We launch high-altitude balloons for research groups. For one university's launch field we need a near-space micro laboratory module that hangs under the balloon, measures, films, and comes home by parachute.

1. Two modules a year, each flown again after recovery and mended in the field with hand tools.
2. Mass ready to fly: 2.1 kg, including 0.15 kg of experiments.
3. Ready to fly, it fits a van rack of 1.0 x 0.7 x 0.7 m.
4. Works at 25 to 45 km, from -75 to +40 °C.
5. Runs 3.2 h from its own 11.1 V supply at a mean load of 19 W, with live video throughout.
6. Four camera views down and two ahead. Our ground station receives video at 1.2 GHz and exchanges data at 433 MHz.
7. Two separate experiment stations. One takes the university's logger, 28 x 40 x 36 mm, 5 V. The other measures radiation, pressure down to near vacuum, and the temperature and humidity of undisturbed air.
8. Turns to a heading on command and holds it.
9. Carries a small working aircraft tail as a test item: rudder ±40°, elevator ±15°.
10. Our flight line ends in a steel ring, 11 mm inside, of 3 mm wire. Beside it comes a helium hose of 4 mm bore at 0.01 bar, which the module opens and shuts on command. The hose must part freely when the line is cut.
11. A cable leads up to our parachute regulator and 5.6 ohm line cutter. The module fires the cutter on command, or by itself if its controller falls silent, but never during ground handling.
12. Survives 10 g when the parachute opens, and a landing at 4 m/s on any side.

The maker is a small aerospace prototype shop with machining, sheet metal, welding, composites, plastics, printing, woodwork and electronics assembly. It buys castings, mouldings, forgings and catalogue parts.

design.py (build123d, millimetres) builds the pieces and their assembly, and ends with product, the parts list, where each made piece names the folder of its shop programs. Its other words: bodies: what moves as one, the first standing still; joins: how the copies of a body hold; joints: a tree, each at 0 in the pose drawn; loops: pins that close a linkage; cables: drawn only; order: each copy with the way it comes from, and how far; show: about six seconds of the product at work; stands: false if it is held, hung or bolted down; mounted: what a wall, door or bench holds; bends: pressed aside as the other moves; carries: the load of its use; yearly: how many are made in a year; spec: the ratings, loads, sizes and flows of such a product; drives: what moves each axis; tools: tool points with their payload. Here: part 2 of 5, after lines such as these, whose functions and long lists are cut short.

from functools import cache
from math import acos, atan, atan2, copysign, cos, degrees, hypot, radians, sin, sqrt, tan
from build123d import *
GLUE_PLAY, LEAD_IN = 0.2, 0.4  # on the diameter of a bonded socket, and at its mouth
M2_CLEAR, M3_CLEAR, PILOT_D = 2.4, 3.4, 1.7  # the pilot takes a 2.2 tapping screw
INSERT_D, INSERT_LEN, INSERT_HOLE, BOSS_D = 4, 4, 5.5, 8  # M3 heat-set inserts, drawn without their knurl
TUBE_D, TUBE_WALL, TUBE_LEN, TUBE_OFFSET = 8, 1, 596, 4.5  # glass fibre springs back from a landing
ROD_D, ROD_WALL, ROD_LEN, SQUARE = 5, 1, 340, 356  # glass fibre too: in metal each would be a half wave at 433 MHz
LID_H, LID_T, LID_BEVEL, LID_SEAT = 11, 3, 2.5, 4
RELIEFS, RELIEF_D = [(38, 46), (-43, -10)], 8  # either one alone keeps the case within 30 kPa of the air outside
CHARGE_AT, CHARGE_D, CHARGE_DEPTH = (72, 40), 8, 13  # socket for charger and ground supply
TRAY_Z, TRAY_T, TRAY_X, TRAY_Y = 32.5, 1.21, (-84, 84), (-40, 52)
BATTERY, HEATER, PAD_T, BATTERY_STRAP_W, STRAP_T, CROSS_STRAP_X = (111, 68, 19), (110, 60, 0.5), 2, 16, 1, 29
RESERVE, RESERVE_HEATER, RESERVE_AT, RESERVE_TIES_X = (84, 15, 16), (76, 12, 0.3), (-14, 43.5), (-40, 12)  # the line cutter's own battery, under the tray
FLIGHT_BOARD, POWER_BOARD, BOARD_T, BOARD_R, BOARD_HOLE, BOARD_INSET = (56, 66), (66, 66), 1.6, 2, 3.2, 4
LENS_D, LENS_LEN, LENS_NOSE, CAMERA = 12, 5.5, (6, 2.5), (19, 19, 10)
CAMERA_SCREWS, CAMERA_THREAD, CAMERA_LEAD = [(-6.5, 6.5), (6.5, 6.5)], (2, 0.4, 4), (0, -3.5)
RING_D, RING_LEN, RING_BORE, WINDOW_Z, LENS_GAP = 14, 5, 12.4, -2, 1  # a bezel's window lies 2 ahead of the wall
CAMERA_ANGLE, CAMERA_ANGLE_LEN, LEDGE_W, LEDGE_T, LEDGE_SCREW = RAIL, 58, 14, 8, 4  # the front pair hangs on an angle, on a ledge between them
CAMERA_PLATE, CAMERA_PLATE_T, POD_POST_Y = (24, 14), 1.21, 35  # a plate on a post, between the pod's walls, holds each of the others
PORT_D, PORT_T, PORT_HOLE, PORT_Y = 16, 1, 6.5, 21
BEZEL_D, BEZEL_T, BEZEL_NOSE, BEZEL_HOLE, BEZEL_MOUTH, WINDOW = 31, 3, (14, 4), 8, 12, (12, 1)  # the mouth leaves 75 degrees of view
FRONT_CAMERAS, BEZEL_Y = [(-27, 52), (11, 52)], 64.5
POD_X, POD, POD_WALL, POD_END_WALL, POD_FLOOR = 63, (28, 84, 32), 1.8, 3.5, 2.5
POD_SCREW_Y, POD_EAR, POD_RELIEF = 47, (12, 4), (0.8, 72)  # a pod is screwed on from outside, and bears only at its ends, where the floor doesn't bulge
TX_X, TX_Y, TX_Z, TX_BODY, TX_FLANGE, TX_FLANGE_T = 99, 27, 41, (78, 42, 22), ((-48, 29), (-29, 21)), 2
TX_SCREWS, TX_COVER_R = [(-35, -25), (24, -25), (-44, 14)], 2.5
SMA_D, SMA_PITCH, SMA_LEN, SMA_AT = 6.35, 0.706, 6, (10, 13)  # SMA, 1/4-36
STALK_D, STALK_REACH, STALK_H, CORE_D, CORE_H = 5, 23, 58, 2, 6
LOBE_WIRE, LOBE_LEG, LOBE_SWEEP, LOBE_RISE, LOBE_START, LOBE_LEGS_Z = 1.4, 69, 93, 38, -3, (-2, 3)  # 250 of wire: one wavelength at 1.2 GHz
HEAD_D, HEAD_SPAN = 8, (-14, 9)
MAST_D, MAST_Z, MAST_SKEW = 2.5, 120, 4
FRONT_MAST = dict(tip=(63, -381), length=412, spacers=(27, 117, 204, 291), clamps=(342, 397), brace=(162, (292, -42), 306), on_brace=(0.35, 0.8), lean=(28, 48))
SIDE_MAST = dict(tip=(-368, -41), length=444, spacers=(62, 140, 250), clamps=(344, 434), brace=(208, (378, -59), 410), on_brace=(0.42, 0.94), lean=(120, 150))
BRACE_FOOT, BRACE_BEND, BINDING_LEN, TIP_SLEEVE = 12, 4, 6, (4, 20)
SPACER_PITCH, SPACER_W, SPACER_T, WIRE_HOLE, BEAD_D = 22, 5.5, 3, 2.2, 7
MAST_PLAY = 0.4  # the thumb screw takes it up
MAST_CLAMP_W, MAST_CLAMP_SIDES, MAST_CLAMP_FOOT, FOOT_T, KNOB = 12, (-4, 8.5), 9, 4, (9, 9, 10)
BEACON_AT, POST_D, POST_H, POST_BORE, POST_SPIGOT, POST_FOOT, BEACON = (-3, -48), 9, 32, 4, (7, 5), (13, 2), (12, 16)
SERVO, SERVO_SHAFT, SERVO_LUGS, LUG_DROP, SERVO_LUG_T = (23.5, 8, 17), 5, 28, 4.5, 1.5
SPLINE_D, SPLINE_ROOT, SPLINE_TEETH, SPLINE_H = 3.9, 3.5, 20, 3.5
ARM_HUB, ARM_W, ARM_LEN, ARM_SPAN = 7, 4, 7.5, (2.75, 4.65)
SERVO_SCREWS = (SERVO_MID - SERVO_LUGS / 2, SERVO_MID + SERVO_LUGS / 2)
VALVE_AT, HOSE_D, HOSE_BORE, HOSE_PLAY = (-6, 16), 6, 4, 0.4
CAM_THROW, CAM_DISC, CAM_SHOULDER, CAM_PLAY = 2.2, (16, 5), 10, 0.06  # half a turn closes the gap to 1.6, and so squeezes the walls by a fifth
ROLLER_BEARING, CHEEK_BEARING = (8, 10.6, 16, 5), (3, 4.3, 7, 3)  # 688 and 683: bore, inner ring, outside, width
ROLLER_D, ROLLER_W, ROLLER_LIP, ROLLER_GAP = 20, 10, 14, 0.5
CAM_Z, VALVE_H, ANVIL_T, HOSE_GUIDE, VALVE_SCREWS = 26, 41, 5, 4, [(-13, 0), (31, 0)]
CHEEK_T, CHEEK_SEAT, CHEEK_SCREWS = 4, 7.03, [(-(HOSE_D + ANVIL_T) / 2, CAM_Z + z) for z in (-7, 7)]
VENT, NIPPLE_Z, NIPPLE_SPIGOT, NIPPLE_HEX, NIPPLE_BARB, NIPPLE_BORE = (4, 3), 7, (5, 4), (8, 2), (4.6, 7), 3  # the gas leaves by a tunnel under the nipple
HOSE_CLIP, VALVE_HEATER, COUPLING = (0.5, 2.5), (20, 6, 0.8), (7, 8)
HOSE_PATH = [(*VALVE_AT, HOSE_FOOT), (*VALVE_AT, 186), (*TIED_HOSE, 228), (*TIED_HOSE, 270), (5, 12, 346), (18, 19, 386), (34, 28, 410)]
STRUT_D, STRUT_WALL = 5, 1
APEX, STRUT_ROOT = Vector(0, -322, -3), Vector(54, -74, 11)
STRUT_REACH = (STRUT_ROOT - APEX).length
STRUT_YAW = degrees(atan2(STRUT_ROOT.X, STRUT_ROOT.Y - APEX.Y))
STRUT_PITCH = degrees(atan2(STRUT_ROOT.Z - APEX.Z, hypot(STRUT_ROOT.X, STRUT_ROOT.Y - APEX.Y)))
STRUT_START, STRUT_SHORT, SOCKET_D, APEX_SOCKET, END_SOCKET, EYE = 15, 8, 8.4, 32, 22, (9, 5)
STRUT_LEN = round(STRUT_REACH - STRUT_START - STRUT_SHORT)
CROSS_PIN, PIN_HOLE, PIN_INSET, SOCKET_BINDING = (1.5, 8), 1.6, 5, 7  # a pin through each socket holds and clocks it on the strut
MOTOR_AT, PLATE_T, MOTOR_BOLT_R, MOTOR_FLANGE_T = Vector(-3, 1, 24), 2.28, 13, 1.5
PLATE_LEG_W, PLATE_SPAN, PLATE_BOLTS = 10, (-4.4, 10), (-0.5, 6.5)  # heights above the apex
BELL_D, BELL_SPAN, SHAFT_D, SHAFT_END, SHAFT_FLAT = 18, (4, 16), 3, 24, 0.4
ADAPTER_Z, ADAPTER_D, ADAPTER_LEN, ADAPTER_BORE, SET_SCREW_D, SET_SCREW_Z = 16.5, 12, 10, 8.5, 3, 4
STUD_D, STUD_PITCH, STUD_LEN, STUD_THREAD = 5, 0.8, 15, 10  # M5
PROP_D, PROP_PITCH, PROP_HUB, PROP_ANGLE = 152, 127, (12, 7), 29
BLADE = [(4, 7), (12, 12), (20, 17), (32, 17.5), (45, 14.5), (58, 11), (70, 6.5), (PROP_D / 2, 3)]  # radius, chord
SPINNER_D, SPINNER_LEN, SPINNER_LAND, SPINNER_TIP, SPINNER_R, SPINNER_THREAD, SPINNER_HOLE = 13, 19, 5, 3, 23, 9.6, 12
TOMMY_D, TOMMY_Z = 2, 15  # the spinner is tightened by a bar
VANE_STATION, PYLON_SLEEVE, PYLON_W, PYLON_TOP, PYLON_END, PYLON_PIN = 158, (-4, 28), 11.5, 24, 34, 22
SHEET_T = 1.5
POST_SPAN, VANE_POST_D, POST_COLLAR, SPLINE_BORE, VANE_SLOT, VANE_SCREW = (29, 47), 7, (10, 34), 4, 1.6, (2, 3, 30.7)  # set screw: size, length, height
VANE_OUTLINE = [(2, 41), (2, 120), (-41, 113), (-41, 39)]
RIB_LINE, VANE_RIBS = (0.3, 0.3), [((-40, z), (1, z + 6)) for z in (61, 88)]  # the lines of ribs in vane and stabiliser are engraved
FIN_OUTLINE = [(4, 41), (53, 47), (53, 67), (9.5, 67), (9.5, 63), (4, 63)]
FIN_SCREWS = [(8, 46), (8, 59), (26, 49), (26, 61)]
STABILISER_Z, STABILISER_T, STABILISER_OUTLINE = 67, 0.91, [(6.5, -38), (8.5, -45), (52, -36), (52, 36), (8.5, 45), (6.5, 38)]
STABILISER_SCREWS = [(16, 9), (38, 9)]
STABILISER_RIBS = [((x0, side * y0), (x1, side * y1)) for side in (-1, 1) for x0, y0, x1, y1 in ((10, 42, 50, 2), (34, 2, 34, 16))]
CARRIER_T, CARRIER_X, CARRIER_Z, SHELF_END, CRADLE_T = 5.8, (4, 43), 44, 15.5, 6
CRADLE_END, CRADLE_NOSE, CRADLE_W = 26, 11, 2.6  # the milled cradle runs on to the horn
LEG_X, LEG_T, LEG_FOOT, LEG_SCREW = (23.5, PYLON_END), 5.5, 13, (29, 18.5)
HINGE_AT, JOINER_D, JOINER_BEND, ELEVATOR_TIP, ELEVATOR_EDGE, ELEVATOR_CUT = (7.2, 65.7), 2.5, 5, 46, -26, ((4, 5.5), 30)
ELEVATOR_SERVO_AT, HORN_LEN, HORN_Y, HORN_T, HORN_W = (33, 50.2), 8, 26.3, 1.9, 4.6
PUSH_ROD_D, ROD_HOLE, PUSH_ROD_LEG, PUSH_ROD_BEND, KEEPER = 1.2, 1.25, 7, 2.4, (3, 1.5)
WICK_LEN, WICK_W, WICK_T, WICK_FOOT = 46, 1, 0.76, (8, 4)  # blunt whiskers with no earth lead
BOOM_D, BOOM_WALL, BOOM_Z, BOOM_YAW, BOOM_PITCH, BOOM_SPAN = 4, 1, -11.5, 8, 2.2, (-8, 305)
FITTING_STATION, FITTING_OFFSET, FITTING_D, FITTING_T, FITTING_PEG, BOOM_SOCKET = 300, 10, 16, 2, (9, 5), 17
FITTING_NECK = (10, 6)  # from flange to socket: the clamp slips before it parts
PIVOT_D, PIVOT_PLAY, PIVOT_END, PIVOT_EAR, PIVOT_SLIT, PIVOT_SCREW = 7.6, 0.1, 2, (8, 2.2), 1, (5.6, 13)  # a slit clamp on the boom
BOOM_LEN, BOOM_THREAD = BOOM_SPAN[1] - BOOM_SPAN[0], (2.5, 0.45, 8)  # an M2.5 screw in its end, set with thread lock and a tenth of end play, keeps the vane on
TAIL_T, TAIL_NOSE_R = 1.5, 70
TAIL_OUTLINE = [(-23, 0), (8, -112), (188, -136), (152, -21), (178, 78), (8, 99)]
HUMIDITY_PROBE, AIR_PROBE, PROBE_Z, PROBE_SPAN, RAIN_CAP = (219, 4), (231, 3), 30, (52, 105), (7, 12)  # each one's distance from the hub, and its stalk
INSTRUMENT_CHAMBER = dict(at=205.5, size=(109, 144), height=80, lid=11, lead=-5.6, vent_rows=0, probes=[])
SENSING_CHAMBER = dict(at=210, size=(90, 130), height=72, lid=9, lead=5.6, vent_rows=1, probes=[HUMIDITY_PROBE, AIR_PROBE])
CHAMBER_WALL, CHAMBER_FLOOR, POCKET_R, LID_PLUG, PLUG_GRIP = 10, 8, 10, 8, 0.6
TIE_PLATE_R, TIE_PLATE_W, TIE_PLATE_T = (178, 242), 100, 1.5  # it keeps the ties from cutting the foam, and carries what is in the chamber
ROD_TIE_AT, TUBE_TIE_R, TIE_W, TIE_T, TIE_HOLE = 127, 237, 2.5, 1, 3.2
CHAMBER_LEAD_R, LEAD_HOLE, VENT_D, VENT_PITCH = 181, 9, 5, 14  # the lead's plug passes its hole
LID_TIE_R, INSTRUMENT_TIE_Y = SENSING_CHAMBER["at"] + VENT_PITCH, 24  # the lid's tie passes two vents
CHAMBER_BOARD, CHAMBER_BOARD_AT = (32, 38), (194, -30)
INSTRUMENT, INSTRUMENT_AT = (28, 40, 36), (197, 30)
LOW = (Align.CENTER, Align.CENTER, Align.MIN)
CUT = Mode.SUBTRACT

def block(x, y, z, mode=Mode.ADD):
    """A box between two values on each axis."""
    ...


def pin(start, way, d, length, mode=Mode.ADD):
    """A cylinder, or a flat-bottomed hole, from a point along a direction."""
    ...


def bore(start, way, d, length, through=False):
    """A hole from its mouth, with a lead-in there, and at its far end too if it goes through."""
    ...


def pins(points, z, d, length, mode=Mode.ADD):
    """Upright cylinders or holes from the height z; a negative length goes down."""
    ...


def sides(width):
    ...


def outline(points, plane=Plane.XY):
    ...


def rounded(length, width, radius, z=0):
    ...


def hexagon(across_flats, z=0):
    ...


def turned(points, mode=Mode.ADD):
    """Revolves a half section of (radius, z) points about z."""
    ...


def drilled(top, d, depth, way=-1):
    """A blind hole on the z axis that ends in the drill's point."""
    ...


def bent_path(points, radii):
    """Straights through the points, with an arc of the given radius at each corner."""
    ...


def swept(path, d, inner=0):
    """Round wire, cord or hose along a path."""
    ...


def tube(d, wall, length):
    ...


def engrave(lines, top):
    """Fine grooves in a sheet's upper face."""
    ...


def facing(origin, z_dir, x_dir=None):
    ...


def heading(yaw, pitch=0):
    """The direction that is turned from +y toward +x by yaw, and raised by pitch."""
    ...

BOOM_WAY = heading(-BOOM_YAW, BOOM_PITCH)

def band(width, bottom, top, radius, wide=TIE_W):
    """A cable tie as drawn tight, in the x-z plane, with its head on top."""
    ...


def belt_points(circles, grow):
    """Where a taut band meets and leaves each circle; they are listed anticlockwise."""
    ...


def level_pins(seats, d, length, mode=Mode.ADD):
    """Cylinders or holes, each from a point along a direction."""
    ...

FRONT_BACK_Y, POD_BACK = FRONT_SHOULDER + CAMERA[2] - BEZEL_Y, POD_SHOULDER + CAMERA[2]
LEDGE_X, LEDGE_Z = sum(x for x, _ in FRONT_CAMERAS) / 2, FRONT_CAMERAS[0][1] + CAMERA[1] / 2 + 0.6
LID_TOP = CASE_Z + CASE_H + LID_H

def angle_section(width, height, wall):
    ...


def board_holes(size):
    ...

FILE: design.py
def main_board(size):
    with BuildPart() as part:
        extrude(rounded(*size, BOARD_R), BOARD_T)
        pins(board_holes(size), 0, BOARD_HOLE, BOARD_T, CUT)
    return part.part


def make_power_board():
    return main_board(POWER_BOARD)


def make_flight_board():
    return main_board(FLIGHT_BOARD)


def make_chamber_board():
    with BuildPart() as part:
        extrude(rounded(*CHAMBER_BOARD, BOARD_R), BOARD_T)
    return part.part


def make_battery():
    with BuildPart() as part:
        Box(*BATTERY, align=LOW)
        fillet(part.edges().filter_by(Axis.X), 4)
    return part.part


def make_reserve_pad():
    with BuildPart() as part:
        extrude(rounded(RESERVE[0], RESERVE[1] - 2, 3), PAD_T)
    return part.part


def make_reserve_battery():
    with BuildPart() as part:
        Box(*RESERVE, align=LOW)
        fillet(part.edges().filter_by(Axis.X), 1)
    return part.part


def strap(length, crosses=False):
    """A loop round battery and tray, with a hump where it crosses the other one."""
    low, high = -PAD_T - BATTERY[2] - HEATER[2], TRAY_T
    with BuildPart() as part:
        block(sides(length + 2 * STRAP_T), sides(BATTERY_STRAP_W), (low - STRAP_T, high + STRAP_T))
        fillet(part.edges().filter_by(Axis.Y), STRAP_T)
        if crosses:
            block(sides(BATTERY_STRAP_W + 2 * STRAP_T), sides(BATTERY_STRAP_W), (low - 2 * STRAP_T, high + 2 * STRAP_T))
            block(sides(BATTERY_STRAP_W), sides(BATTERY_STRAP_W), (low - STRAP_T, high + STRAP_T), CUT)
        block(sides(length), sides(BATTERY_STRAP_W), (low, high), CUT)
    return part.part


def make_toggle_switch(length, width):
    """Its bush passes the lid from below, on a sealing ring."""
    with BuildPart() as part:
        block(sides(length), sides(width), (-13, -LID_T))
        block(sides(10), sides(0.8), (-18.1, -13))
        pins([(0, 0)], -LID_T, 6, 8)
        turned([(0, 5), (1.35, 5), (1.65, 13.4), (1, 14.4), (0, 14.7)])
    return part.part


def make_relief_valve():
    with BuildPart() as part:
        extrude(hexagon(13), 4)
        pins([(0, 0)], -5, RELIEF_D, 13)
        pins([(0, 0)], 6, 12, 4)
        pins([(0, 0)], -5, 4, 9, CUT)
    return part.part


def make_charge_socket():
    """Its screw cap is on."""
    with BuildPart() as part:
        extrude(hexagon(11), 2)
        pins([(0, 0)], 2, 10, 6)
        pins([(0, 0)], 0, CHARGE_D, -LID_H)
        pins([(0, 0)], -LID_H, 5, LID_H - CHARGE_DEPTH)
    return part.part


# ---------------------------------------------------------------- cameras


def make_camera():
    """Its shoulder lies on z = 0, and it looks along -z."""
    with BuildPart() as part:
        extrude(rounded(*CAMERA[:2], 1.5), CAMERA[2])
        pins([(0, 0)], 0, LENS_D, -LENS_LEN)
        pins([(0, 0)], -LENS_LEN, LENS_NOSE[0], -LENS_NOSE[1])
        pins(CAMERA_SCREWS, CAMERA[2], CAMERA_THREAD[0], -CAMERA_THREAD[2], CUT)
    return part.part


RING_SLEEVE = [(RING_D / 2 - 0.3, RING_LEN), (RING_D / 2, RING_LEN - 0.3), (RING_D / 2, 0)]
BEZEL_END = -BEZEL_T - BEZEL_NOSE[1]
BEZEL_FACE = [(BEZEL_NOSE[0] / 2 - 0.5, BEZEL_END), (BEZEL_NOSE[0] / 2, BEZEL_END + 0.5), (BEZEL_NOSE[0] / 2, -BEZEL_T), (BEZEL_D / 2 - 1, -BEZEL_T), (BEZEL_D / 2, 1 - BEZEL_T)]


def make_port_ring():
    with BuildPart() as part:
        turned([(PORT_HOLE / 2, RING_LEN), *RING_SLEEVE, (PORT_D / 2, 0), (PORT_D / 2, -PORT_T), (PORT_HOLE / 2, -PORT_T)])
        pins([(0, 0)], 0, RING_BORE, RING_LEN, CUT)
    return part.part


def make_bezel():
    with BuildPart() as part:
        turned([(BEZEL_HOLE / 2, RING_LEN), *RING_SLEEVE, (BEZEL_D / 2, 0), *BEZEL_FACE[::-1], (BEZEL_MOUTH / 2, BEZEL_END), (BEZEL_HOLE / 2, BEZEL_END + (BEZEL_MOUTH - BEZEL_HOLE) / 2)])
        pins([(0, 0)], WINDOW_Z, RING_BORE, RING_LEN - WINDOW_Z, CUT)
    return part.part


def make_window():
    with BuildPart() as part:
        Cylinder(WINDOW[0] / 2, WINDOW[1], align=LOW)
    return part.part


def make_camera_pod():
    width, length, height = POD
    ports, posts, ears = ([(0, -y), (0, y)] for y in (PORT_Y, POD_POST_Y, POD_SCREW_Y))
    with BuildPart() as part:
        extrude(rounded(width, length, 1), height)
        extrude(rounded(POD_EAR[0], 2 * POD_SCREW_Y + BOSS_D, BOSS_D / 2, height), -POD_EAR[1])
        extrude(rounded(width - 2 * POD_WALL, length - 2 * POD_END_WALL, 1, POD_FLOOR), height, mode=CUT)
        block(sides(width), sides(POD_RELIEF[1]), (height - POD_RELIEF[0], height), CUT)
        pins(ports, 0, CAMERA[0], RING_LEN)
        pins(posts, 0, BOSS_D, POD_BACK)
        for at in ports:
            bore((*at, 0), (0, 0, 1), RING_D + GLUE_PLAY, RING_LEN)
        pins(posts, POD_BACK, INSERT_D, -INSERT_HOLE, CUT)
        pins(ears, height, M3_CLEAR, -POD_EAR[1], CUT)
    return part.part


def make_camera_plate():
    """It is drawn where it lies in the pod, whose walls keep it square."""
    width, length = CAMERA_PLATE
    end = POD[1] / 2 - POD_END_WALL - 0.3
    with BuildPart() as part:
        block(sides(width), (end - length, end), (0, CAMERA_PLATE_T))
        fillet(part.edges().filter_by(Axis.Z), 2)
        pins([(x, PORT_Y + y) for x, y in CAMERA_SCREWS], 0, M2_CLEAR, CAMERA_PLATE_T, CUT)
        pins([(0, POD_POST_Y)], 0, M3_CLEAR, CAMERA_PLATE_T, CUT)
    return part.part


# In the angle's own frame: the screw in its flat leg, and the cameras' screws in its upright one
ANGLE_SCREW_Y = CAMERA_ANGLE[2] + LEDGE_SCREW
ANGLE_HOLES = [(x + dx - LEDGE_X, LEDGE_Z + CAMERA_ANGLE[2] - z - dz) for x, z in FRONT_CAMERAS for dx, dz in CAMERA_SCREWS]


def make_camera_angle():
    """It lies over the ledge's edge, which keeps it square; one screw frees both front cameras."""
    wall = CAMERA_ANGLE[2]
    with BuildPart() as part:
        extrude(angle_section(*CAMERA_ANGLE), CAMERA_ANGLE_LEN / 2, both=True)
        pins([(0, ANGLE_SCREW_Y)], 0, M3_CLEAR, wall, CUT)
        level_pins([((x, 0, z), (0, 1, 0)) for x, z in ANGLE_HOLES], M2_CLEAR, wall, CUT)
    return part.part


# ---------------------------------------------------------------- transmitter, antennas, beacon


def make_transmitter():
    """Its flange lies on z = 0; x runs aft along the wall and y upward."""
    length, height, depth = TX_BODY
    with BuildPart() as part:
        block(sides(length), sides(height), (TX_FLANGE_T, TX_FLANGE_T + depth))
        fillet(part.edges().filter_by(Axis.X), 3)
        with BuildSketch(Plane.YZ.offset(-length / 2)):
            with Locations((0, TX_FLANGE_T + depth / 2)):
                RectangleRounded(height - 2, depth - 2, TX_COVER_R)
        extrude(amount=-1)
        for y in (-14, 14):
            pin((-length / 2 - 1, y, SMA_AT[1]), (-1, 0, 0), 4, 1)
            for size in ((2.4, 0.5), (0.5, 2.4)):
                block((-length / 2 - 2, -length / 2 - 1.3), [y + dy for dy in sides(size[0])], [SMA_AT[1] + dz for dz in sides(size[1])], CUT)
        block(*TX_FLANGE, (0, TX_FLANGE_T))
        pins(TX_SCREWS, 0, M3_CLEAR, TX_FLANGE_T, CUT)
        pin((length / 2, *SMA_AT), (1, 0, 0), SMA_D, SMA_LEN)
    return part.part


def make_antenna_stalk():
    """SMA elbow and semi-rigid coaxial line; the core stands out of the shield at z = 0."""
    with BuildPart() as part:
        pins([(0, 0)], 0, STALK_D, -STALK_H)
        pins([(0, 0)], 0, CORE_D, CORE_H)
        block(sides(7), sides(7), (-STALK_H - 3.5, -STALK_H + 3.5))
        pin((0, 0, -STALK_H), (0, -1, 0), 6, STALK_REACH - 9)
        with BuildSketch(Plane.XZ.offset(STALK_REACH - 9)):
            with Locations((0, -STALK_H)):
                RegularPolygon(4, 6, major_radius=False)
        extrude(amount=9)
        pin((0, -STALK_REACH, -STALK_H), (0, 1, 0), SMA_D, SMA_LEN + 0.5, CUT)
    return part.part


def lobe_corners():
    """A lobe leaves the shield level, swings round and up, and comes back to the core."""
    low, high = Vector(1, 0, 0), heading(90 - LOBE_SWEEP, LOBE_RISE)
    shield, core = Vector(0, 0, LOBE_LEGS_Z[0]), Vector(0, 0, LOBE_LEGS_Z[1])
    crown = (shield + core) / 2 + (low + high).normalized() * (LOBE_LEG / cos(radians(low.get_angle(high)) / 2))
    start = (CORE_D / 2 + LOBE_WIRE / 2 * sin(radians(LOBE_RISE))) / cos(radians(LOBE_RISE))
    return [shield + low * (STALK_D / 2), shield + low * LOBE_LEG, crown, core + high * LOBE_LEG, core + high * start], [2.2, LOBE_LEG - 7, 2.2]


@cache
def make_antenna_lobe():
    with BuildPart() as part:
        swept(bent_path(*lobe_corners()), LOBE_WIRE)
    return part.part


def make_antenna_potting():
    with BuildPart() as part:
        pins([(0, 0)], HEAD_SPAN[0], HEAD_D, HEAD_SPAN[1] - HEAD_SPAN[0])
        chamfer(part.edges().filter_by(GeomType.CIRCLE), 1)
        pins([(0, 0)], 0, STALK_D, HEAD_SPAN[0], CUT)
        pins([(0, 0)], 0, CORE_D, CORE_H, CUT)
        start, low, _, high, end = lobe_corners()[0]
        for angle in range(0, 360, 90):
            for a, b in ((start, low), (end, high)):
                pin((a - (b - a).normalized()).rotate(Axis.Z, angle), (b - a).rotate(Axis.Z, angle), LOBE_WIRE + 0.05, HEAD_D, CUT)
    return part.part


def mast(sizes):
    with BuildPart() as part:
        pin((0, 0, 0), (1, 0, 0), MAST_D, sizes["length"])
    return part.part


def make_front_mast():
    return mast(FRONT_MAST)


def make_side_mast():
    return mast(SIDE_MAST)


def brace_corners(sizes):
    """An outrigger with a foot at each end that lies along the mast."""
    start, corner, end = sizes["brace"]
    return [(start - BRACE_FOOT, -MAST_D, 0), (start, -MAST_D, 0), (*corner, 0), (end, -MAST_D, 0), (end + BRACE_FOOT, -MAST_D, 0)], [BRACE_BEND] * 3


def brace(sizes):
    with BuildPart() as part:
        swept(bent_path(*brace_corners(sizes)), MAST_D)
    return part.part


def make_front_brace():
    return brace(FRONT_MAST)


def make_side_brace():
    return brace(SIDE_MAST)


def make_brace_binding():
    with BuildPart() as part:
        with BuildSketch(Plane.YZ):
            with Locations((-MAST_D / 2, 0)):
                SlotCenterToCenter(MAST_D, MAST_D + 1.6)
                SlotCenterToCenter(MAST_D, MAST_D, mode=CUT)
        extrude(amount=BINDING_LEN / 2, both=True)
    return part.part


def make_antenna_spacer():
    """Its notch sits on the mast or brace, and its eye carries the antenna wire."""
    with BuildPart() as part:
        block((-MAST_D / 2, SPACER_PITCH + 3), sides(SPACER_W), (0, SPACER_T))
        block((-MAST_D, 0), sides(MAST_D + 0.1), (0, SPACER_T), CUT)
        pins([(0, 0)], 0, MAST_D + 0.1, SPACER_T, CUT)
        pins([(SPACER_PITCH, 0)], 0, WIRE_HOLE, SPACER_T, CUT)
    return part.part


def make_spacer_bead():
    """Glue that closes a spacer's notch round its rod."""
    with BuildPart() as part:
        with Locations((0, 0, SPACER_T / 2)):
            Sphere(BEAD_D / 2)
        block((-MAST_D / 2, BEAD_D), sides(SPACER_W), (0, SPACER_T), CUT)
        pins([(0, 0)], -BEAD_D, MAST_D, 2 * BEAD_D, CUT)
    return part.part


def make_tip_sleeve():
    with BuildPart() as part:
        pin((-1, 0, 0), (1, 0, 0), *TIP_SLEEVE)
        pin((0, 0, 0), (1, 0, 0), MAST_D, TIP_SLEEVE[1], CUT)
    return part.part


def make_mast_clamp():
    """The mast runs along y; the thumb screw comes from +x."""
    (back, front), height = MAST_CLAMP_SIDES, MAST_Z - LID_TOP
    with BuildPart() as part:
        with BuildSketch(Plane.YZ.offset(back)):
            Rectangle(MAST_CLAMP_W, height, align=(Align.CENTER, Align.MIN))
            with Locations((0, height)):
                Circle(MAST_CLAMP_W / 2)
        extrude(amount=front - back)
        block((-MAST_CLAMP_FOOT - 4, back), sides(MAST_CLAMP_W), (0, FOOT_T))
        pins([(-MAST_CLAMP_FOOT, 0)], 0, M3_CLEAR, FOOT_T, CUT)
        bore((MAST_PLAY / 2, -MAST_CLAMP_W / 2, height), (0, 1, 0), MAST_D + MAST_PLAY, MAST_CLAMP_W, through=True)
        pin((0, 0, height), (1, 0, 0), M3_CLEAR, front, CUT)
        pin((front, 0, height), (-1, 0, 0), INSERT_D, INSERT_LEN, CUT)
    return part.part


def make_thumb_screw():
    d, height, shank = KNOB
    with BuildPart() as part:
        Cylinder(d / 2, height, align=LOW)
        fillet(part.edges().group_by(Axis.Z)[-1], 1.5)
        pins([(0, 0)], 0, 3, -shank)
    return part.part


POST_SEAT = [(POST_SPIGOT[0] / 2 - 0.4, -POST_SPIGOT[1]), (POST_SPIGOT[0] / 2, 0.4 - POST_SPIGOT[1]), (POST_SPIGOT[0] / 2, 0)]
POST_STEM = [(POST_D / 2, POST_H), (POST_D / 2, POST_FOOT[1]), (POST_FOOT[0] / 2, POST_FOOT[1]), (POST_FOOT[0] / 2, 0)]


def make_beacon_post():
    with BuildPart() as part:
        turned([(POST_BORE / 2, -POST_SPIGOT[1]), *POST_SEAT, *POST_STEM[::-1], (POST_BORE / 2, POST_H)])
    return part.part


def make_beacon():
    d, height = BEACON
    with BuildPart() as part:
        Cylinder(d / 2, height, align=LOW)
        fillet(part.edges().group_by(Axis.Z)[-1], d / 2 - 1)
        pins([(0, 0)], 0, POST_BORE - 0.1, -5)
    return part.part

# ---------------------------------------------------------------- servos and gas valve


def make_servo_case():
    """Its output stands on z = 0, and the case reaches out along +x."""
    length, width, height = SERVO
    with BuildPart() as part:
        block((-SERVO_SHAFT, length - SERVO_SHAFT), sides(width), (-height, 0))
        fillet(part.edges().filter_by(Axis.Z), 1)
        block((SERVO_SCREWS[0] - 2, SERVO_SCREWS[1] + 2), sides(width - 2), (-LUG_DROP, SERVO_LUG_T - LUG_DROP))
        pins([(x, 0) for x in SERVO_SCREWS], -LUG_DROP, 2.3, SERVO_LUG_T, CUT)
        pins([(0, 0)], 0, 4.6, -6, CUT)
    return part.part


def spline(play=0):
    """The servo's toothed output, with a tooth on +y."""
    pitch = 360 / SPLINE_TEETH
    flanks = ((SPLINE_ROOT, -0.4), (SPLINE_D, -0.1), (SPLINE_D, 0.1), (SPLINE_ROOT, 0.4))
    return outline([heading((k + share) * pitch) * (d + play) / 2 for k in range(SPLINE_TEETH) for d, share in flanks][::-1])


def make_servo_output():
    with BuildPart() as part:
        pins([(0, 0)], 0, 4.5, -6)
        extrude(spline(), SPLINE_H, dir=(0, 0, 1))
        pins([(0, 0)], SPLINE_H, 2, -6, CUT)
    return part.part


def arm_outline(play=0, z=0):
    with BuildSketch(Plane.XY.offset(z)) as sketch:
        SlotCenterPoint((0, ARM_LEN / 2), (0, ARM_LEN), ARM_W + play)
    return sketch.sketch


def make_servo_arm():
    low, high = ARM_SPAN
    with BuildPart() as part:
        pins([(0, 0)], 0.5, ARM_HUB, high - 0.5)
        extrude(arm_outline(z=low), high - low)
        extrude(spline(0.04), SPLINE_H, dir=(0, 0, 1), mode=CUT)
        pins([(0, 0)], 0, M2_CLEAR, high, CUT)
        pins([(0, ARM_LEN)], low, ROD_HOLE, high - low, CUT)
    return part.part


# Along the valve servo's axis, from the top of its case: the cam's disc, the roller, the cheek
DISC_END = ARM_SPAN[0] + CAM_DISC[1]
ROLLER_Z = DISC_END + ROLLER_GAP
ROLLER_BEARING_Z, CHEEK_Z = ROLLER_Z + (ROLLER_W - ROLLER_BEARING[3]) / 2, ROLLER_Z + ROLLER_W + 2 * ROLLER_GAP
ECCENTRIC_END, CAM_END = CHEEK_Z - ROLLER_GAP, CHEEK_Z + CHEEK_T
HORN_SEAT, HEAD_SEAT = ARM_SPAN[1] + 0.1, (5, ARM_SPAN[1] + 1.9)
CAM_X, VALVE_SERVO_Y = (HOSE_D + ROLLER_D) / 2 - CAM_THROW, -ROLLER_Z - ROLLER_W / 2
CHEEK_Y = VALVE_SERVO_Y + CHEEK_Z


def make_valve_body():
    """The hose stands on the origin, between anvil and roller, and is clipped to a nipple over the vent."""
    plate, anvil = VALVE_SERVO_Y - LUG_DROP, (-HOSE_D / 2 - ANVIL_T, -HOSE_D / 2)
    with BuildPart() as part:
        block((VALVE_SCREWS[0][0] - 4, VALVE_SCREWS[1][0] + 6), (plate - 6, CHEEK_Y), (0, FOOT_T))
        fillet(part.edges().filter_by(Axis.Z), 2)
        block(anvil, (plate - 6, CHEEK_Y), (0, VALVE_H))
        block((anvil[1], CHEEK_Y), sides(2 * CHEEK_Y), (0, NIPPLE_Z))
        block((anvil[1], HOSE_D / 2 + 2), sides(HOSE_D + 5), (VALVE_H - HOSE_GUIDE, VALVE_H))
        pins([(0, 0)], NIPPLE_Z, NIPPLE_HEX[0] + 2, NIPPLE_HEX[1] + NIPPLE_BARB[1], CUT)
        bore((0, 0, VALVE_H), (0, 0, -1), HOSE_D + HOSE_PLAY, HOSE_GUIDE)
        bore((0, 0, NIPPLE_Z), (0, 0, -1), NIPPLE_SPIGOT[0] + GLUE_PLAY, NIPPLE_Z)
        block(sides(VENT[0]), (plate - 6, CHEEK_Y), (0, VENT[1]), CUT)
        block((anvil[1], CAM_X + SERVO_SCREWS[1] + 3.5), (plate - 6, plate), (FOOT_T, CAM_Z + 7))
        block((CAM_X - SERVO_SHAFT - 0.15, CAM_X + SERVO[0] - SERVO_SHAFT + 0.15), (plate - 6, plate), (CAM_Z - SERVO[1] / 2 - 0.15, CAM_Z + 7), CUT)
        for x in SERVO_SCREWS:
            pin((CAM_X + x, plate, CAM_Z), (0, -1, 0), PILOT_D, 6, CUT)
        for x, z in CHEEK_SCREWS:
            pin((x, CHEEK_Y, z), (0, -1, 0), PILOT_D, 7, CUT)
        pins(VALVE_SCREWS, 0, M3_CLEAR, FOOT_T, CUT)
    return part.part


def make_valve_cheek():
    """It is screwed to the anvil, and its bearing carries the cam's outer end; the cam's axis is its z axis."""
    screws = [(x - CAM_X, CAM_Z - z) for x, z in CHEEK_SCREWS]
    eyes = [(0, 0, CHEEK_BEARING[2] + 6), *[(x, y, 6) for x, y in screws]]
    with BuildPart() as part:
        with BuildSketch():
            for x, y, d in eyes:
                with Locations((x, y)):
                    Circle(d / 2)
            add(outline(belt_points(eyes, 0)))
        extrude(amount=CHEEK_T)
        pins(screws, 0, M2_CLEAR, CHEEK_T, CUT)
        pins([(0, 0)], 0, CHEEK_BEARING[2] - 1, CHEEK_T, CUT)
        bore((0, 0, CHEEK_T), (0, 0, -1), CHEEK_SEAT, CHEEK_BEARING[3])
    return part.part


def make_valve_cam():
    """The servo's horn lies in a keyhole in its disc and drives it; as drawn the eccentric points away from the hose."""
    with BuildPart() as part:
        pins([(0, 0)], ARM_SPAN[0], *CAM_DISC)
        pins([(CAM_THROW, 0)], DISC_END, CAM_SHOULDER, ROLLER_BEARING_Z - DISC_END)
        pins([(CAM_THROW, 0)], DISC_END, ROLLER_BEARING[0], ECCENTRIC_END - DISC_END)
        pins([(0, 0)], ECCENTRIC_END, CHEEK_BEARING[0], CAM_END - ECCENTRIC_END)
        pins([(0, 0)], 0, ARM_HUB + CAM_PLAY, HORN_SEAT, CUT)
        extrude(arm_outline(CAM_PLAY), HORN_SEAT, mode=CUT)
        pins([(0, 0)], 0, *HEAD_SEAT, CUT)
    return part.part


ROLLER_SEAT, ROLLER_BORE = ROLLER_BEARING_Z - ROLLER_Z, ROLLER_BEARING[2] - 0.1


def make_valve_roller():
    """A tyre that is pressed onto its bearing, up to a lip."""
    with BuildPart() as part:
        Cylinder(ROLLER_D / 2, ROLLER_W, align=LOW)
        Hole(ROLLER_LIP / 2)
        pins([(0, 0)], ROLLER_SEAT, ROLLER_BORE, ROLLER_W, CUT)
    return part.part


def bearing_ring(sizes, outer):
    bore_d, inner_d, outer_d, width = sizes
    return tube(outer_d, (outer_d - inner_d - 0.1) / 2, width) if outer else tube(inner_d, (inner_d - bore_d) / 2, width)


def barb(z, way=1):
    """A hose tail that stands on z."""
    (d, length), neck = NIPPLE_BARB, HOSE_BORE / 2
    turned([(0, z), (neck, z), (neck, z + way * (length - 3)), (d / 2, z + way * (length - 3)), (neck - 0.2, z + way * length), (0, z + way * length)])


def make_hose_nipple():
    with BuildPart() as part:
        extrude(hexagon(NIPPLE_HEX[0]), NIPPLE_HEX[1])
        pins([(0, 0)], 0, NIPPLE_SPIGOT[0], -NIPPLE_SPIGOT[1])
        barb(NIPPLE_HEX[1])
        Hole(NIPPLE_BORE / 2)
    return part.part


def make_hose_coupling():
    """The balloon's hose is pushed into its socket, and slips out at 5 N when the line is cut."""
    with BuildPart() as part:
        pins([(0, 0)], 0, *COUPLING)
        barb(0, -1)
        Hole(NIPPLE_BORE / 2)
    return part.part


def make_gas_tube():
    with BuildPart() as part:
        swept(bent_path(HOSE_PATH, [60, 60, 150, 100, 50]), HOSE_D, HOSE_BORE)
    return part.part


# ---------------------------------------------------------------- propeller boom

STRUT_WAYS = [heading(hand * STRUT_YAW, STRUT_PITCH) for hand in (1, -1)]
MOTOR_BOLTS = [(MOTOR_BOLT_R * cos(radians(a)), MOTOR_BOLT_R * sin(radians(a))) for a in (0, 120, 240)]


def square_to(way):
    """Upward, and square to a strut."""
    return way.cross(Vector(0, 0, 1)).cross(way).normalized()


def pin_hole(at, way):
    pin(at - square_to(way) * (SOCKET_D / 2 + 0.1), square_to(way), PIN_HOLE, SOCKET_D + 0.2, CUT)


# From the apex to the pins in motor mount, pylon and strut end
PIN_STATIONS = (APEX_SOCKET - PIN_INSET, VANE_STATION / cos(radians(STRUT_PITCH)) + PYLON_PIN, STRUT_REACH - END_SOCKET + PIN_INSET)


def make_strut():
    with BuildPart() as part:
        add(tube(STRUT_D, STRUT_WALL, STRUT_LEN))
        for station in PIN_STATIONS:
            pin((-STRUT_D, 0, station - STRUT_START), (1, 0, 0), PIN_HOLE, 2 * STRUT_D, CUT)
    return part.part


def make_strut_end():
    """An eye on the origin, with a socket toward -y."""
    way = -heading(0, STRUT_PITCH)
    with BuildPart() as part:
        pins([(0, 0)], -EYE[1] / 2, *EYE)
        block(sides(6), (-8, 0), sides(EYE[1]))
        pin(way * (STRUT_SHORT - 2), way, SOCKET_D, END_SOCKET - STRUT_SHORT + 2)
        bore(way * END_SOCKET, -way, STRUT_D + GLUE_PLAY, END_SOCKET - STRUT_SHORT + 0.5)
        pin_hole(way * (END_SOCKET - PIN_INSET), way)
        pins([(0, 0)], -EYE[1] / 2, M3_CLEAR, EYE[1], CUT)
    return part.part


def three_arms(hub_d, arm_w, plane):
    with BuildSketch(plane) as sketch:
        Circle(hub_d / 2)
        for x, y in MOTOR_BOLTS:
            SlotCenterPoint((x / 2, y / 2), (x, y), arm_w)
        with Locations(*MOTOR_BOLTS):
            Circle(M2_CLEAR / 2, mode=CUT)
    return sketch.sketch


MOTOR_PLANE = Plane(origin=MOTOR_AT, x_dir=(0, 0, 1), z_dir=(-1, 0, 0))


MOUNT_SIDE = SOCKET_D / 2 + 0.5


def make_motor_mount():
    """Its origin is the apex of the struts; the motor plate lies in a rebate on its left."""
    seat, (low, high) = MOTOR_AT.X + PLATE_T, PLATE_SPAN
    with BuildPart() as part:
        for way in STRUT_WAYS:
            pin(way * 6, way, SOCKET_D, APEX_SOCKET - 6)
        block((-MOUNT_SIDE, MOUNT_SIDE), (-4.5, 10), (low, -low))
        block((seat, MOUNT_SIDE), (-4.5, 6.5), (0, high))
        block((-SOCKET_D, seat), (-4.5, MOTOR_AT.Y + PLATE_LEG_W / 2 + 0.3), (low, high), CUT)
        for z in PLATE_BOLTS:
            pin((seat, MOTOR_AT.Y, z), (1, 0, 0), M2_CLEAR, MOUNT_SIDE - seat, CUT)
        for way in STRUT_WAYS:
            bore(way * APEX_SOCKET, -way, STRUT_D + GLUE_PLAY, APEX_SOCKET - STRUT_START + 0.3)
            pin_hole(way * PIN_STATIONS[0], way)
    return part.part


def make_motor_plate():
    """It stands in the propeller's wash, and keeps the motor's heat from the plastic mount; x points up."""
    with BuildPart() as part:
        extrude(three_arms(17, 7, Plane.XY), PLATE_T)
        block((PLATE_SPAN[0] - MOTOR_AT.Z, 0), sides(PLATE_LEG_W), (0, PLATE_T))
        pins([(z - MOTOR_AT.Z, 0) for z in PLATE_BOLTS], 0, M2_CLEAR, PLATE_T, CUT)
        pins([(0, 0)], 0, 2 * SHAFT_D, PLATE_T, CUT)
    return part.part


def make_motor_stator():
    """Flange, bearing tube and nine wound teeth."""
    with BuildPart() as part:
        extrude(three_arms(BELL_D - 2, 5.5, Plane.XY), MOTOR_FLANGE_T)
        pins([(0, 0)], 0, BELL_D - 1, BELL_SPAN[0] - 0.6)
        pins([(0, 0)], 0, 8, BELL_SPAN[1] - 2)
        with BuildSketch(Plane.XY.offset(BELL_SPAN[0] + 1)):
            with PolarLocations(5, 9):
                Rectangle(3.4, 2.2)
        extrude(amount=8)
        pins([(0, 0)], 0, SHAFT_D + 1, BELL_SPAN[1], CUT)
        pins([(0, 0)], 0.5, 6, 2.5, CUT)
        pins([(0, 0)], BELL_SPAN[1] - 2, 6, -2.5, CUT)
    return part.part


def make_motor_bearing():
    return tube(6, (6 - SHAFT_D - 0.04) / 2, 2.5)


def make_motor_rotor():
    """A vented bell with its magnets, on a shaft with a flat."""
    low, high = BELL_SPAN
    with BuildPart() as part:
        turned([(0, 0.5), (SHAFT_D / 2, 0.5), (SHAFT_D / 2, high - 2), (2, high - 2), (2, high - 1.5), (7.1, high - 1.5), (7.1, low), (BELL_D / 2, low),
                *[(BELL_D / 2 - step, high - z) for step, z in ((0, 4), (0.3, 4), (0.3, 2.5), (0, 2.5), (0, 1.2))], (BELL_D / 2 - 1.2, high), (SHAFT_D / 2, high), (SHAFT_D / 2, SHAFT_END), (0, SHAFT_END)])
        with Locations((0, 0, high)), PolarLocations(5, 4):
            Hole(1.6, 1.6)
        block((SHAFT_D / 2 - SHAFT_FLAT, SHAFT_D), sides(SHAFT_D), (high + 2, SHAFT_END), CUT)
    return part.part


STUD_END = ADAPTER_LEN + STUD_LEN
ADAPTER_BODY = [(ADAPTER_D / 2 - 0.5, 0), (ADAPTER_D / 2, 0.5), (ADAPTER_D / 2, ADAPTER_LEN)]
ADAPTER_STUD = [(STUD_D / 2 - 0.6, STUD_END), (STUD_D / 2, STUD_END - 0.6), (STUD_D / 2, ADAPTER_LEN)]


def make_propeller_adapter():
    with BuildPart() as part:
        turned([(0, 0), *ADAPTER_BODY, *ADAPTER_STUD[::-1], (0, STUD_END)])
        drilled(0, SHAFT_D, ADAPTER_BORE, way=1)
        pin((0, 0, SET_SCREW_Z), (1, 0, 0), SET_SCREW_D, ADAPTER_D, CUT)
    return part.part


def blade_section(radius, chord):
    """An aerofoil at that radius of the blade along +x, set to the propeller's pitch."""
    angle = min(atan(PROP_PITCH / (6.28 * radius)), radians(38))
    thick = max(0.09 * chord, 0.6) + max(0, 14 - radius) * 0.3
    with BuildSketch(Plane(origin=(radius, 0, PROP_HUB[1] / 2), x_dir=(0, cos(angle), sin(angle)), z_dir=(1, 0, 0))) as sketch:
        with BuildLine():
            nose, tail = (0.45 * chord, 0), (-0.55 * chord, 0)
            Spline(nose, (0.3 * chord, 0.6 * thick), (0, 0.7 * thick), tail)
            Spline(tail, (0, -0.3 * thick), (0.3 * chord, -0.3 * thick), nose)
        make_face()
    return sketch.sketch


def make_propeller():
    with BuildPart() as blade:
        loft([blade_section(*row) for row in BLADE])
    with BuildPart() as part:
        pins([(0, 0)], 0, *PROP_HUB)
        with PolarLocations(0, 2):
            add(blade.part)
        pins([(0, 0)], -5, STUD_D + 0.1, 20, CUT)
        pins([(0, 0)], 0, SPINNER_D + 0.6, -5, CUT)
        pins([(0, 0)], PROP_HUB[1], SPINNER_D + 0.6, 5, CUT)
    return part.part


SPINNER_NOSE = [(SPINNER_D / 2, SPINNER_LAND), (SPINNER_TIP / 2, SPINNER_LEN)]


def make_spinner():
    with BuildPart() as part:
        with BuildSketch(Plane.XZ):
            with BuildLine():
                Polyline(SPINNER_NOSE[1], (0, SPINNER_LEN), (0, 0), (SPINNER_D / 2, 0), SPINNER_NOSE[0])
                RadiusArc(*SPINNER_NOSE, -SPINNER_R)
            make_face()
        revolve(axis=Axis.Z)
        drilled(0, STUD_D - STUD_PITCH, SPINNER_HOLE, way=1)
        pins([(0, 0)], 0, STUD_D, SPINNER_THREAD, CUT)
        pin((-SPINNER_D / 2, 0, TOMMY_Z), (1, 0, 0), TOMMY_D, SPINNER_D, CUT)
    return part.part


# ---------------------------------------------------------------- roll vane unit

VANE_SERVO_Z = PYLON_TOP + LUG_DROP
CARRIER_Y = (SHEET_T / 2, SHEET_T / 2 + CARRIER_T)
ELEVATOR_SERVO_Y = CARRIER_Y[1] + SERVO[2]
VANE_STRUT = Vector(0, 0, APEX.Z + VANE_STATION * tan(radians(STRUT_PITCH)))


def make_vane_pylon():
    way, (first, last) = heading(90, STRUT_PITCH), PYLON_SLEEVE
    with BuildPart() as part:
        pin(VANE_STRUT + way * first, way, SOCKET_D, last - first)
        back = SERVO_SCREWS[0] - 3.5
        extrude(outline([(first + 0.5, VANE_STRUT.Z - 1), (last - 0.5, VANE_STRUT.Z), (PYLON_END, 15), (PYLON_END, PYLON_TOP), (back, PYLON_TOP), (back, 17)], Plane.XZ), PYLON_W / 2, both=True)
        block((-SERVO_SHAFT - 0.15, SERVO[0] - SERVO_SHAFT + 0.15), sides(SERVO[1] + 0.4), (VANE_SERVO_Z - SERVO[2] - 0.3, PYLON_TOP), CUT)
        block((0, 14), sides(PYLON_W), (VANE_SERVO_Z - SERVO[2] - 0.3, PYLON_TOP - 4), CUT)
        pin((LEG_SCREW[0], PYLON_W / 2, LEG_SCREW[1]), (0, -1, 0), INSERT_D, INSERT_HOLE, CUT)
        pins([(x, 0) for x in SERVO_SCREWS], PYLON_TOP, PILOT_D, -6, CUT)
        pin(VANE_STRUT + way * (first - 5), way, STRUT_D + GLUE_PLAY, last - first + 10, CUT)
        bore(VANE_STRUT + way * first, way, STRUT_D + GLUE_PLAY, last - first, through=True)
        pin_hole(VANE_STRUT + way * PYLON_PIN, way)
    return part.part


VANE_POST_PROFILE = [(VANE_POST_D / 2, POST_SPAN[1]), (VANE_POST_D / 2, POST_COLLAR[1]), (POST_COLLAR[0] / 2, POST_COLLAR[1]), (POST_COLLAR[0] / 2, POST_SPAN[0])]


def make_vane_post():
    """A set screw holds it on the servo's output; the vane is bonded in its slot."""
    low, high = POST_SPAN
    with BuildPart() as part:
        turned([(0, high), *VANE_POST_PROFILE, (0, low)])
        pins([(0, 0)], VANE_SERVO_Z, SPLINE_BORE, SPLINE_H, CUT)
        pin((0, 0, VANE_SCREW[2]), (0, 1, 0), VANE_SCREW[0], POST_COLLAR[0], CUT)
        block(sides(VANE_POST_D), sides(VANE_SLOT), (VANE_OUTLINE[0][1], high), CUT)
    return part.part


def make_roll_vane():
    corner = (-VANE_POST_D, VANE_OUTLINE[0][1])
    with BuildPart() as part:
        extrude(outline(VANE_OUTLINE + [corner]), SHEET_T, dir=(0, 0, 1))
        engrave(VANE_RIBS, SHEET_T)
    return part.part


def make_fin():
    with BuildPart() as part:
        extrude(outline(FIN_OUTLINE), SHEET_T, dir=(0, 0, 1))
        pins(FIN_SCREWS, 0, M2_CLEAR, SHEET_T, CUT)
    return part.part


def make_stabiliser():
    """It is drawn with its underside up."""
    with BuildPart() as part:
        extrude(outline(STABILISER_OUTLINE), STABILISER_T, dir=(0, 0, 1))
        pins([(x, -y) for x, y in STABILISER_SCREWS], 0, M2_CLEAR, STABILISER_T, CUT)
        engrave(STABILISER_RIBS, STABILISER_T)
    return part.part


def make_fin_carrier():
    """Its leg is screwed to the pylon. It holds fin, stabiliser and the elevator's servo, and cradles the elevator's joiner."""
    (hinge_x, hinge_z), (servo_x, servo_z), near = HINGE_AT, ELEVATOR_SERVO_AT, CARRIER_Y[0]
    with BuildPart() as part:
        block(CARRIER_X, CARRIER_Y, (CARRIER_Z, STABILISER_Z))
        block(LEG_X, (near, PYLON_W / 2 + LEG_T), (LEG_FOOT, CARRIER_Z + 1))
        block(LEG_X, sides(PYLON_W), (LEG_FOOT, PYLON_TOP + 0.1), CUT)
        pin((LEG_SCREW[0], PYLON_W / 2, LEG_SCREW[1]), (0, 1, 0), M3_CLEAR, LEG_T, CUT)
        block(CARRIER_X, (near, SHELF_END), (STABILISER_Z - CRADLE_T, STABILISER_Z))
        block((CARRIER_X[0], CRADLE_NOSE), (near, CRADLE_END), (STABILISER_Z - CRADLE_T, STABILISER_Z))
        pins(STABILISER_SCREWS, STABILISER_Z, PILOT_D, -CRADLE_T, CUT)
        block([hinge_x + dx for dx in sides(CRADLE_W)], (0, CRADLE_END), (hinge_z - CRADLE_W / 2, STABILISER_Z), CUT)
        for x, out in zip(SERVO_SCREWS, (1, -1)):
            block((servo_x - x - out * 2.1, servo_x - x + out * 2.75), (near, ELEVATOR_SERVO_Y - LUG_DROP), (servo_z - 3, servo_z + 3))
            pin((servo_x - x, ELEVATOR_SERVO_Y - LUG_DROP, servo_z), (0, -1, 0), PILOT_D, 6, CUT)
        for x, z in FIN_SCREWS:
            pin((x, near, z), (0, 1, 0), PILOT_D, CARRIER_T, CUT)
    return part.part


# The elevator's own frame: its hinge is the y axis, and its blades reach toward -x
ELEVATOR_CHORD, JOINER_Y = HINGE_AT[0] - ELEVATOR_EDGE, ELEVATOR_TIP - JOINER_D / 2


def joiner_corners():
    return [(-ELEVATOR_CHORD, -JOINER_Y, 0), (0, -JOINER_Y, 0), (0, JOINER_Y, 0), (-ELEVATOR_CHORD, JOINER_Y, 0)], [JOINER_BEND] * 2


def make_elevator_joiner():
    """Hinge pin and frame of both blades."""
    with BuildPart() as part:
        swept(bent_path(*joiner_corners()), JOINER_D)
    return part.part


def elevator_blade(side, root):
    """It fills a corner of the joiner, and is cut away for the roll vane; root is its edge beside the cradle."""
    nose, tip = -JOINER_D / 2, side * (JOINER_Y - JOINER_D / 2)
    with BuildPart() as part:
        extrude(outline([(nose, tip), *root, (-ELEVATOR_CHORD, side * ELEVATOR_CUT[1]), (-ELEVATOR_CHORD, tip)]), SHEET_T, dir=(0, 0, 1))
        fillet(part.edges().filter_by(Axis.Z).sort_by_distance((nose, tip, 0))[0], JOINER_BEND - JOINER_D / 2)
    return part.part


def make_right_elevator():
    (x, y), stop = ELEVATOR_CUT[0], CARRIER_Y[0] - 0.3
    return elevator_blade(-1, [(-JOINER_D / 2, stop), (x - HINGE_AT[0], stop), (x - HINGE_AT[0], -y)])


def make_left_elevator():
    nose, clear, stop = -JOINER_D / 2, CARRIER_X[0] - HINGE_AT[0] - 2, HORN_Y + HORN_T + 0.3
    return elevator_blade(1, [(nose, stop), (clear, stop), (clear, ELEVATOR_CUT[0][1] + 1.5)])


def make_elevator_horn():
    """Its fork is soldered to the joiner."""
    with BuildPart() as part:
        block(sides(HORN_W), (-HORN_LEN, 0.3), (0, HORN_T))
        pins([(0, -HORN_LEN)], 0, HORN_W, HORN_T)
        pins([(0, 0)], 0, JOINER_D + 0.1, HORN_T, CUT)
        block(sides(JOINER_D + 0.1), (0, 1), (0, HORN_T), CUT)
        pins([(0, -HORN_LEN)], 0, ROD_HOLE, HORN_T, CUT)
    return part.part


def push_rod_corners():
    length = ELEVATOR_SERVO_AT[0] - HINGE_AT[0]
    return [(0, -PUSH_ROD_LEG, 0), (0, 0, 0), (length, 0, 0), (length, -PUSH_ROD_LEG, 0)], [PUSH_ROD_BEND] * 2


def make_push_rod():
    with BuildPart() as part:
        swept(bent_path(*push_rod_corners()), PUSH_ROD_D)
    return part.part


def make_keeper():
    return tube(KEEPER[0], (KEEPER[0] - PUSH_ROD_D + 0.2) / 2, KEEPER[1])


def make_discharge_wick():
    with BuildPart() as part:
        block((0, WICK_FOOT[0]), sides(WICK_FOOT[1]), (0, WICK_T))
        block((0, WICK_LEN), sides(WICK_W), (0, WICK_T))
        pins([(WICK_LEN, 0)], 0, 2 * WICK_W, WICK_T)
    return part.part


# ---------------------------------------------------------------- tail


def make_tail_boom():
    with BuildPart() as part:
        add(tube(BOOM_D, BOOM_WALL, BOOM_LEN))
        pins([(0, 0)], BOOM_LEN, BOOM_THREAD[0], -BOOM_THREAD[2], CUT)
    return part.part


# The tail vane's own frame: x aft along its chord, y up, z out of its right face
TAIL_WAY = heading(BOOM_YAW)
TAIL_SIDE = TAIL_WAY.cross(Vector(0, 0, 1))
TAIL_PLANE = Plane(origin=Vector(0, 0, BOOM_Z) + BOOM_WAY * FITTING_STATION + TAIL_SIDE * (FITTING_OFFSET - TAIL_T / 2), x_dir=TAIL_WAY, z_dir=TAIL_SIDE)


def tail_peg(play, length, mode):
    with BuildSketch() as sketch:
        SlotOverall(FITTING_PEG[0] + play, FITTING_PEG[1] + play)
    extrude(sketch.sketch, length, mode=mode)


# The pivot's frame in the vane's: its origin is the boom's end, z runs forward along the boom and x away from the vane
PIVOT_WAY = TAIL_PLANE.to_local_coords(TAIL_PLANE.origin - BOOM_WAY)
PIVOT = facing(TAIL_PLANE.to_local_coords(Vector(0, 0, BOOM_Z) + BOOM_WAY * BOOM_SPAN[1]), PIVOT_WAY, PIVOT_WAY.cross(Vector(0, 0, -1)).cross(PIVOT_WAY))
PIVOT_JAW = PIVOT_SLIT / 2 + PIVOT_EAR[1]


def make_tail_fitting():
    """A round flange behind the vane, with an oval peg through it. Its slit socket is a friction pivot on the boom: the ground folds the vane flat."""
    ears = (BOOM_SOCKET - PIVOT_EAR[0], BOOM_SOCKET)
    with BuildPart() as part:
        pins([(0, 0)], 0, FITTING_D, -FITTING_T)
        tail_peg(0, TAIL_T, Mode.ADD)
        block(sides(FITTING_NECK[0]), sides(FITTING_NECK[1]), (-FITTING_OFFSET + 1, -1))
        with Locations(PIVOT):
            pins([(0, 0)], -PIVOT_END, PIVOT_D, BOOM_SOCKET + PIVOT_END)
            block((0, PIVOT_SCREW[0] + 2.6), sides(2 * PIVOT_JAW), ears)
            block((0, PIVOT_D + 2), sides(PIVOT_SLIT), (ears[0] - 5, BOOM_SOCKET), CUT)
            pins([(0, 0)], -PIVOT_END, BOOM_THREAD[0] + 0.4, PIVOT_END, CUT)
            pin((PIVOT_SCREW[0], -PIVOT_D, PIVOT_SCREW[1]), (0, 1, 0), M2_CLEAR, 2 * PIVOT_D, CUT)
        bore((PIVOT * Pos(0, 0, BOOM_SOCKET)).position, -PIVOT_WAY, BOOM_D + PIVOT_PLAY, BOOM_SOCKET)
    return part.part


def make_tail_vane():
    with BuildPart() as part:
        extrude(outline(TAIL_OUTLINE), TAIL_T, dir=(0, 0, 1))
        fillet(part.edges().filter_by(Axis.Z).sort_by(Axis.X)[0], TAIL_NOSE_R)
        tail_peg(GLUE_PLAY, TAIL_T, CUT)
    return part.part


def make_tail_cap():
    with BuildPart() as part:
        pins([(0, 0)], 0, FITTING_D, SHEET_T)
    return part.part


# ---------------------------------------------------------------- outboard chambers

# Ties and lead, measured along and across the cross tube from the hub
ROD_TIES = [((SQUARE / 2 + ROD_TIE_AT) / sqrt(2), side * (SQUARE / 2 - ROD_TIE_AT) / sqrt(2), side) for side in (-1, 1)]


def tie_holes():
    rod, across = (ROD_D + TIE_T) / 2 / sqrt(2), (TUBE_D + TIE_T) / 2
    return [(r + k * rod, y + k * side * rod) for r, y, side in ROD_TIES for k in (-1, 1)] + [(TUBE_TIE_R, -across), (TUBE_TIE_R, across)]


def chamber_holes(sizes):
    """The small holes in a chamber's floor: a pair for each tie."""
    return [(r - sizes["at"], y) for r, y in tie_holes()]


def probe_holes(sizes):
    """The mouth and the diameter of each hole in a chamber's far wall."""
    return [((r - sizes["at"], sizes["size"][1] / 2, PROBE_Z), d + GLUE_PLAY) for r, d in sizes["probes"]]


def lead_hole(sizes):
    return CHAMBER_LEAD_R - sizes["at"], sizes["lead"]


def make_tie_plate():
    with BuildPart() as part:
        block(TIE_PLATE_R, sides(TIE_PLATE_W), (0, TIE_PLATE_T))
        block((0, CHAMBER_LEAD_R + LEAD_HOLE / 2), sides(2 * SENSING_CHAMBER["lead"] + LEAD_HOLE), (0, TIE_PLATE_T), CUT)
        round_instrument = [(INSTRUMENT_AT[0] + r, INSTRUMENT_TIE_Y) for r in sides(INSTRUMENT[0] + TIE_T)]
        pins([*tie_holes(), *round_instrument, *[(LID_TIE_R, y) for y in sides(2 * VENT_PITCH - VENT_D + 0.6 + TIE_T)]], 0, TIE_HOLE, TIE_PLATE_T, CUT)
    return part.part


def pocket_size(sizes, grip=0):
    return [s - 2 * CHAMBER_WALL + grip for s in sizes["size"]]


def chamber(sizes):
    height = sizes["height"] - sizes["lid"]
    with BuildPart() as part:
        Box(*sizes["size"], height, align=LOW)
        extrude(rounded(*pocket_size(sizes), POCKET_R, CHAMBER_FLOOR), height, mode=CUT)
        pins(chamber_holes(sizes), 0, TIE_HOLE, CHAMBER_FLOOR, CUT)
        pins([lead_hole(sizes)], 0, LEAD_HOLE, CHAMBER_FLOOR, CUT)
        for mouth, d in probe_holes(sizes):
            pin(mouth, (0, -1, 0), d, CHAMBER_WALL, CUT)
    return part.part


def vents(sizes):
    """A field of holes, or one in the middle and the two that the lid's tie passes."""
    rows = range(-sizes["vent_rows"], sizes["vent_rows"] + 1)
    return sorted({(i * VENT_PITCH, k * VENT_PITCH) for i in rows for k in rows} | {(LID_TIE_R - sizes["at"], y) for y in (-VENT_PITCH, VENT_PITCH)})


def lid_tie(sizes):
    """It passes under the tie plate and is closed over the lid."""
    return band(2 * VENT_PITCH - VENT_D + 0.6, CHAMBER_FLOOR, sizes["height"], 0.3)


def chamber_lid(sizes):
    """Its plug points down from z = 0 and sticks in the pocket; the vents let the air reach the sensors."""
    with BuildPart() as part:
        Box(*sizes["size"], sizes["lid"], align=LOW)
        extrude(rounded(*pocket_size(sizes, PLUG_GRIP), POCKET_R), -LID_PLUG)
        pins(vents(sizes), -LID_PLUG, VENT_D, sizes["lid"] + LID_PLUG, CUT)
    return part.part


def make_air_probe():
    with BuildPart() as part:
        pins([(0, 0)], 0, AIR_PROBE[1], PROBE_SPAN[1] - PROBE_SPAN[0])
        fillet(part.edges().group_by(Axis.Z)[-1], 1)
    return part.part


def make_humidity_probe():
    """Its cap is open toward the stalk."""
    length = PROBE_SPAN[1] - PROBE_SPAN[0]
    with BuildPart() as part:
        pins([(0, 0)], length, RAIN_CAP[0], -RAIN_CAP[1])
        pins([(0, 0)], length - 1, RAIN_CAP[0] - 1, -RAIN_CAP[1], CUT)
        pins([(0, 0)], 0, HUMIDITY_PROBE[1], length)
    return part.part


def make_instrument_chamber():
    return chamber(INSTRUMENT_CHAMBER)


def make_instrument_chamber_lid():
    return chamber_lid(INSTRUMENT_CHAMBER)


def make_sensing_chamber():
    return chamber(SENSING_CHAMBER)


def make_sensing_chamber_lid():
    return chamber_lid(SENSING_CHAMBER)
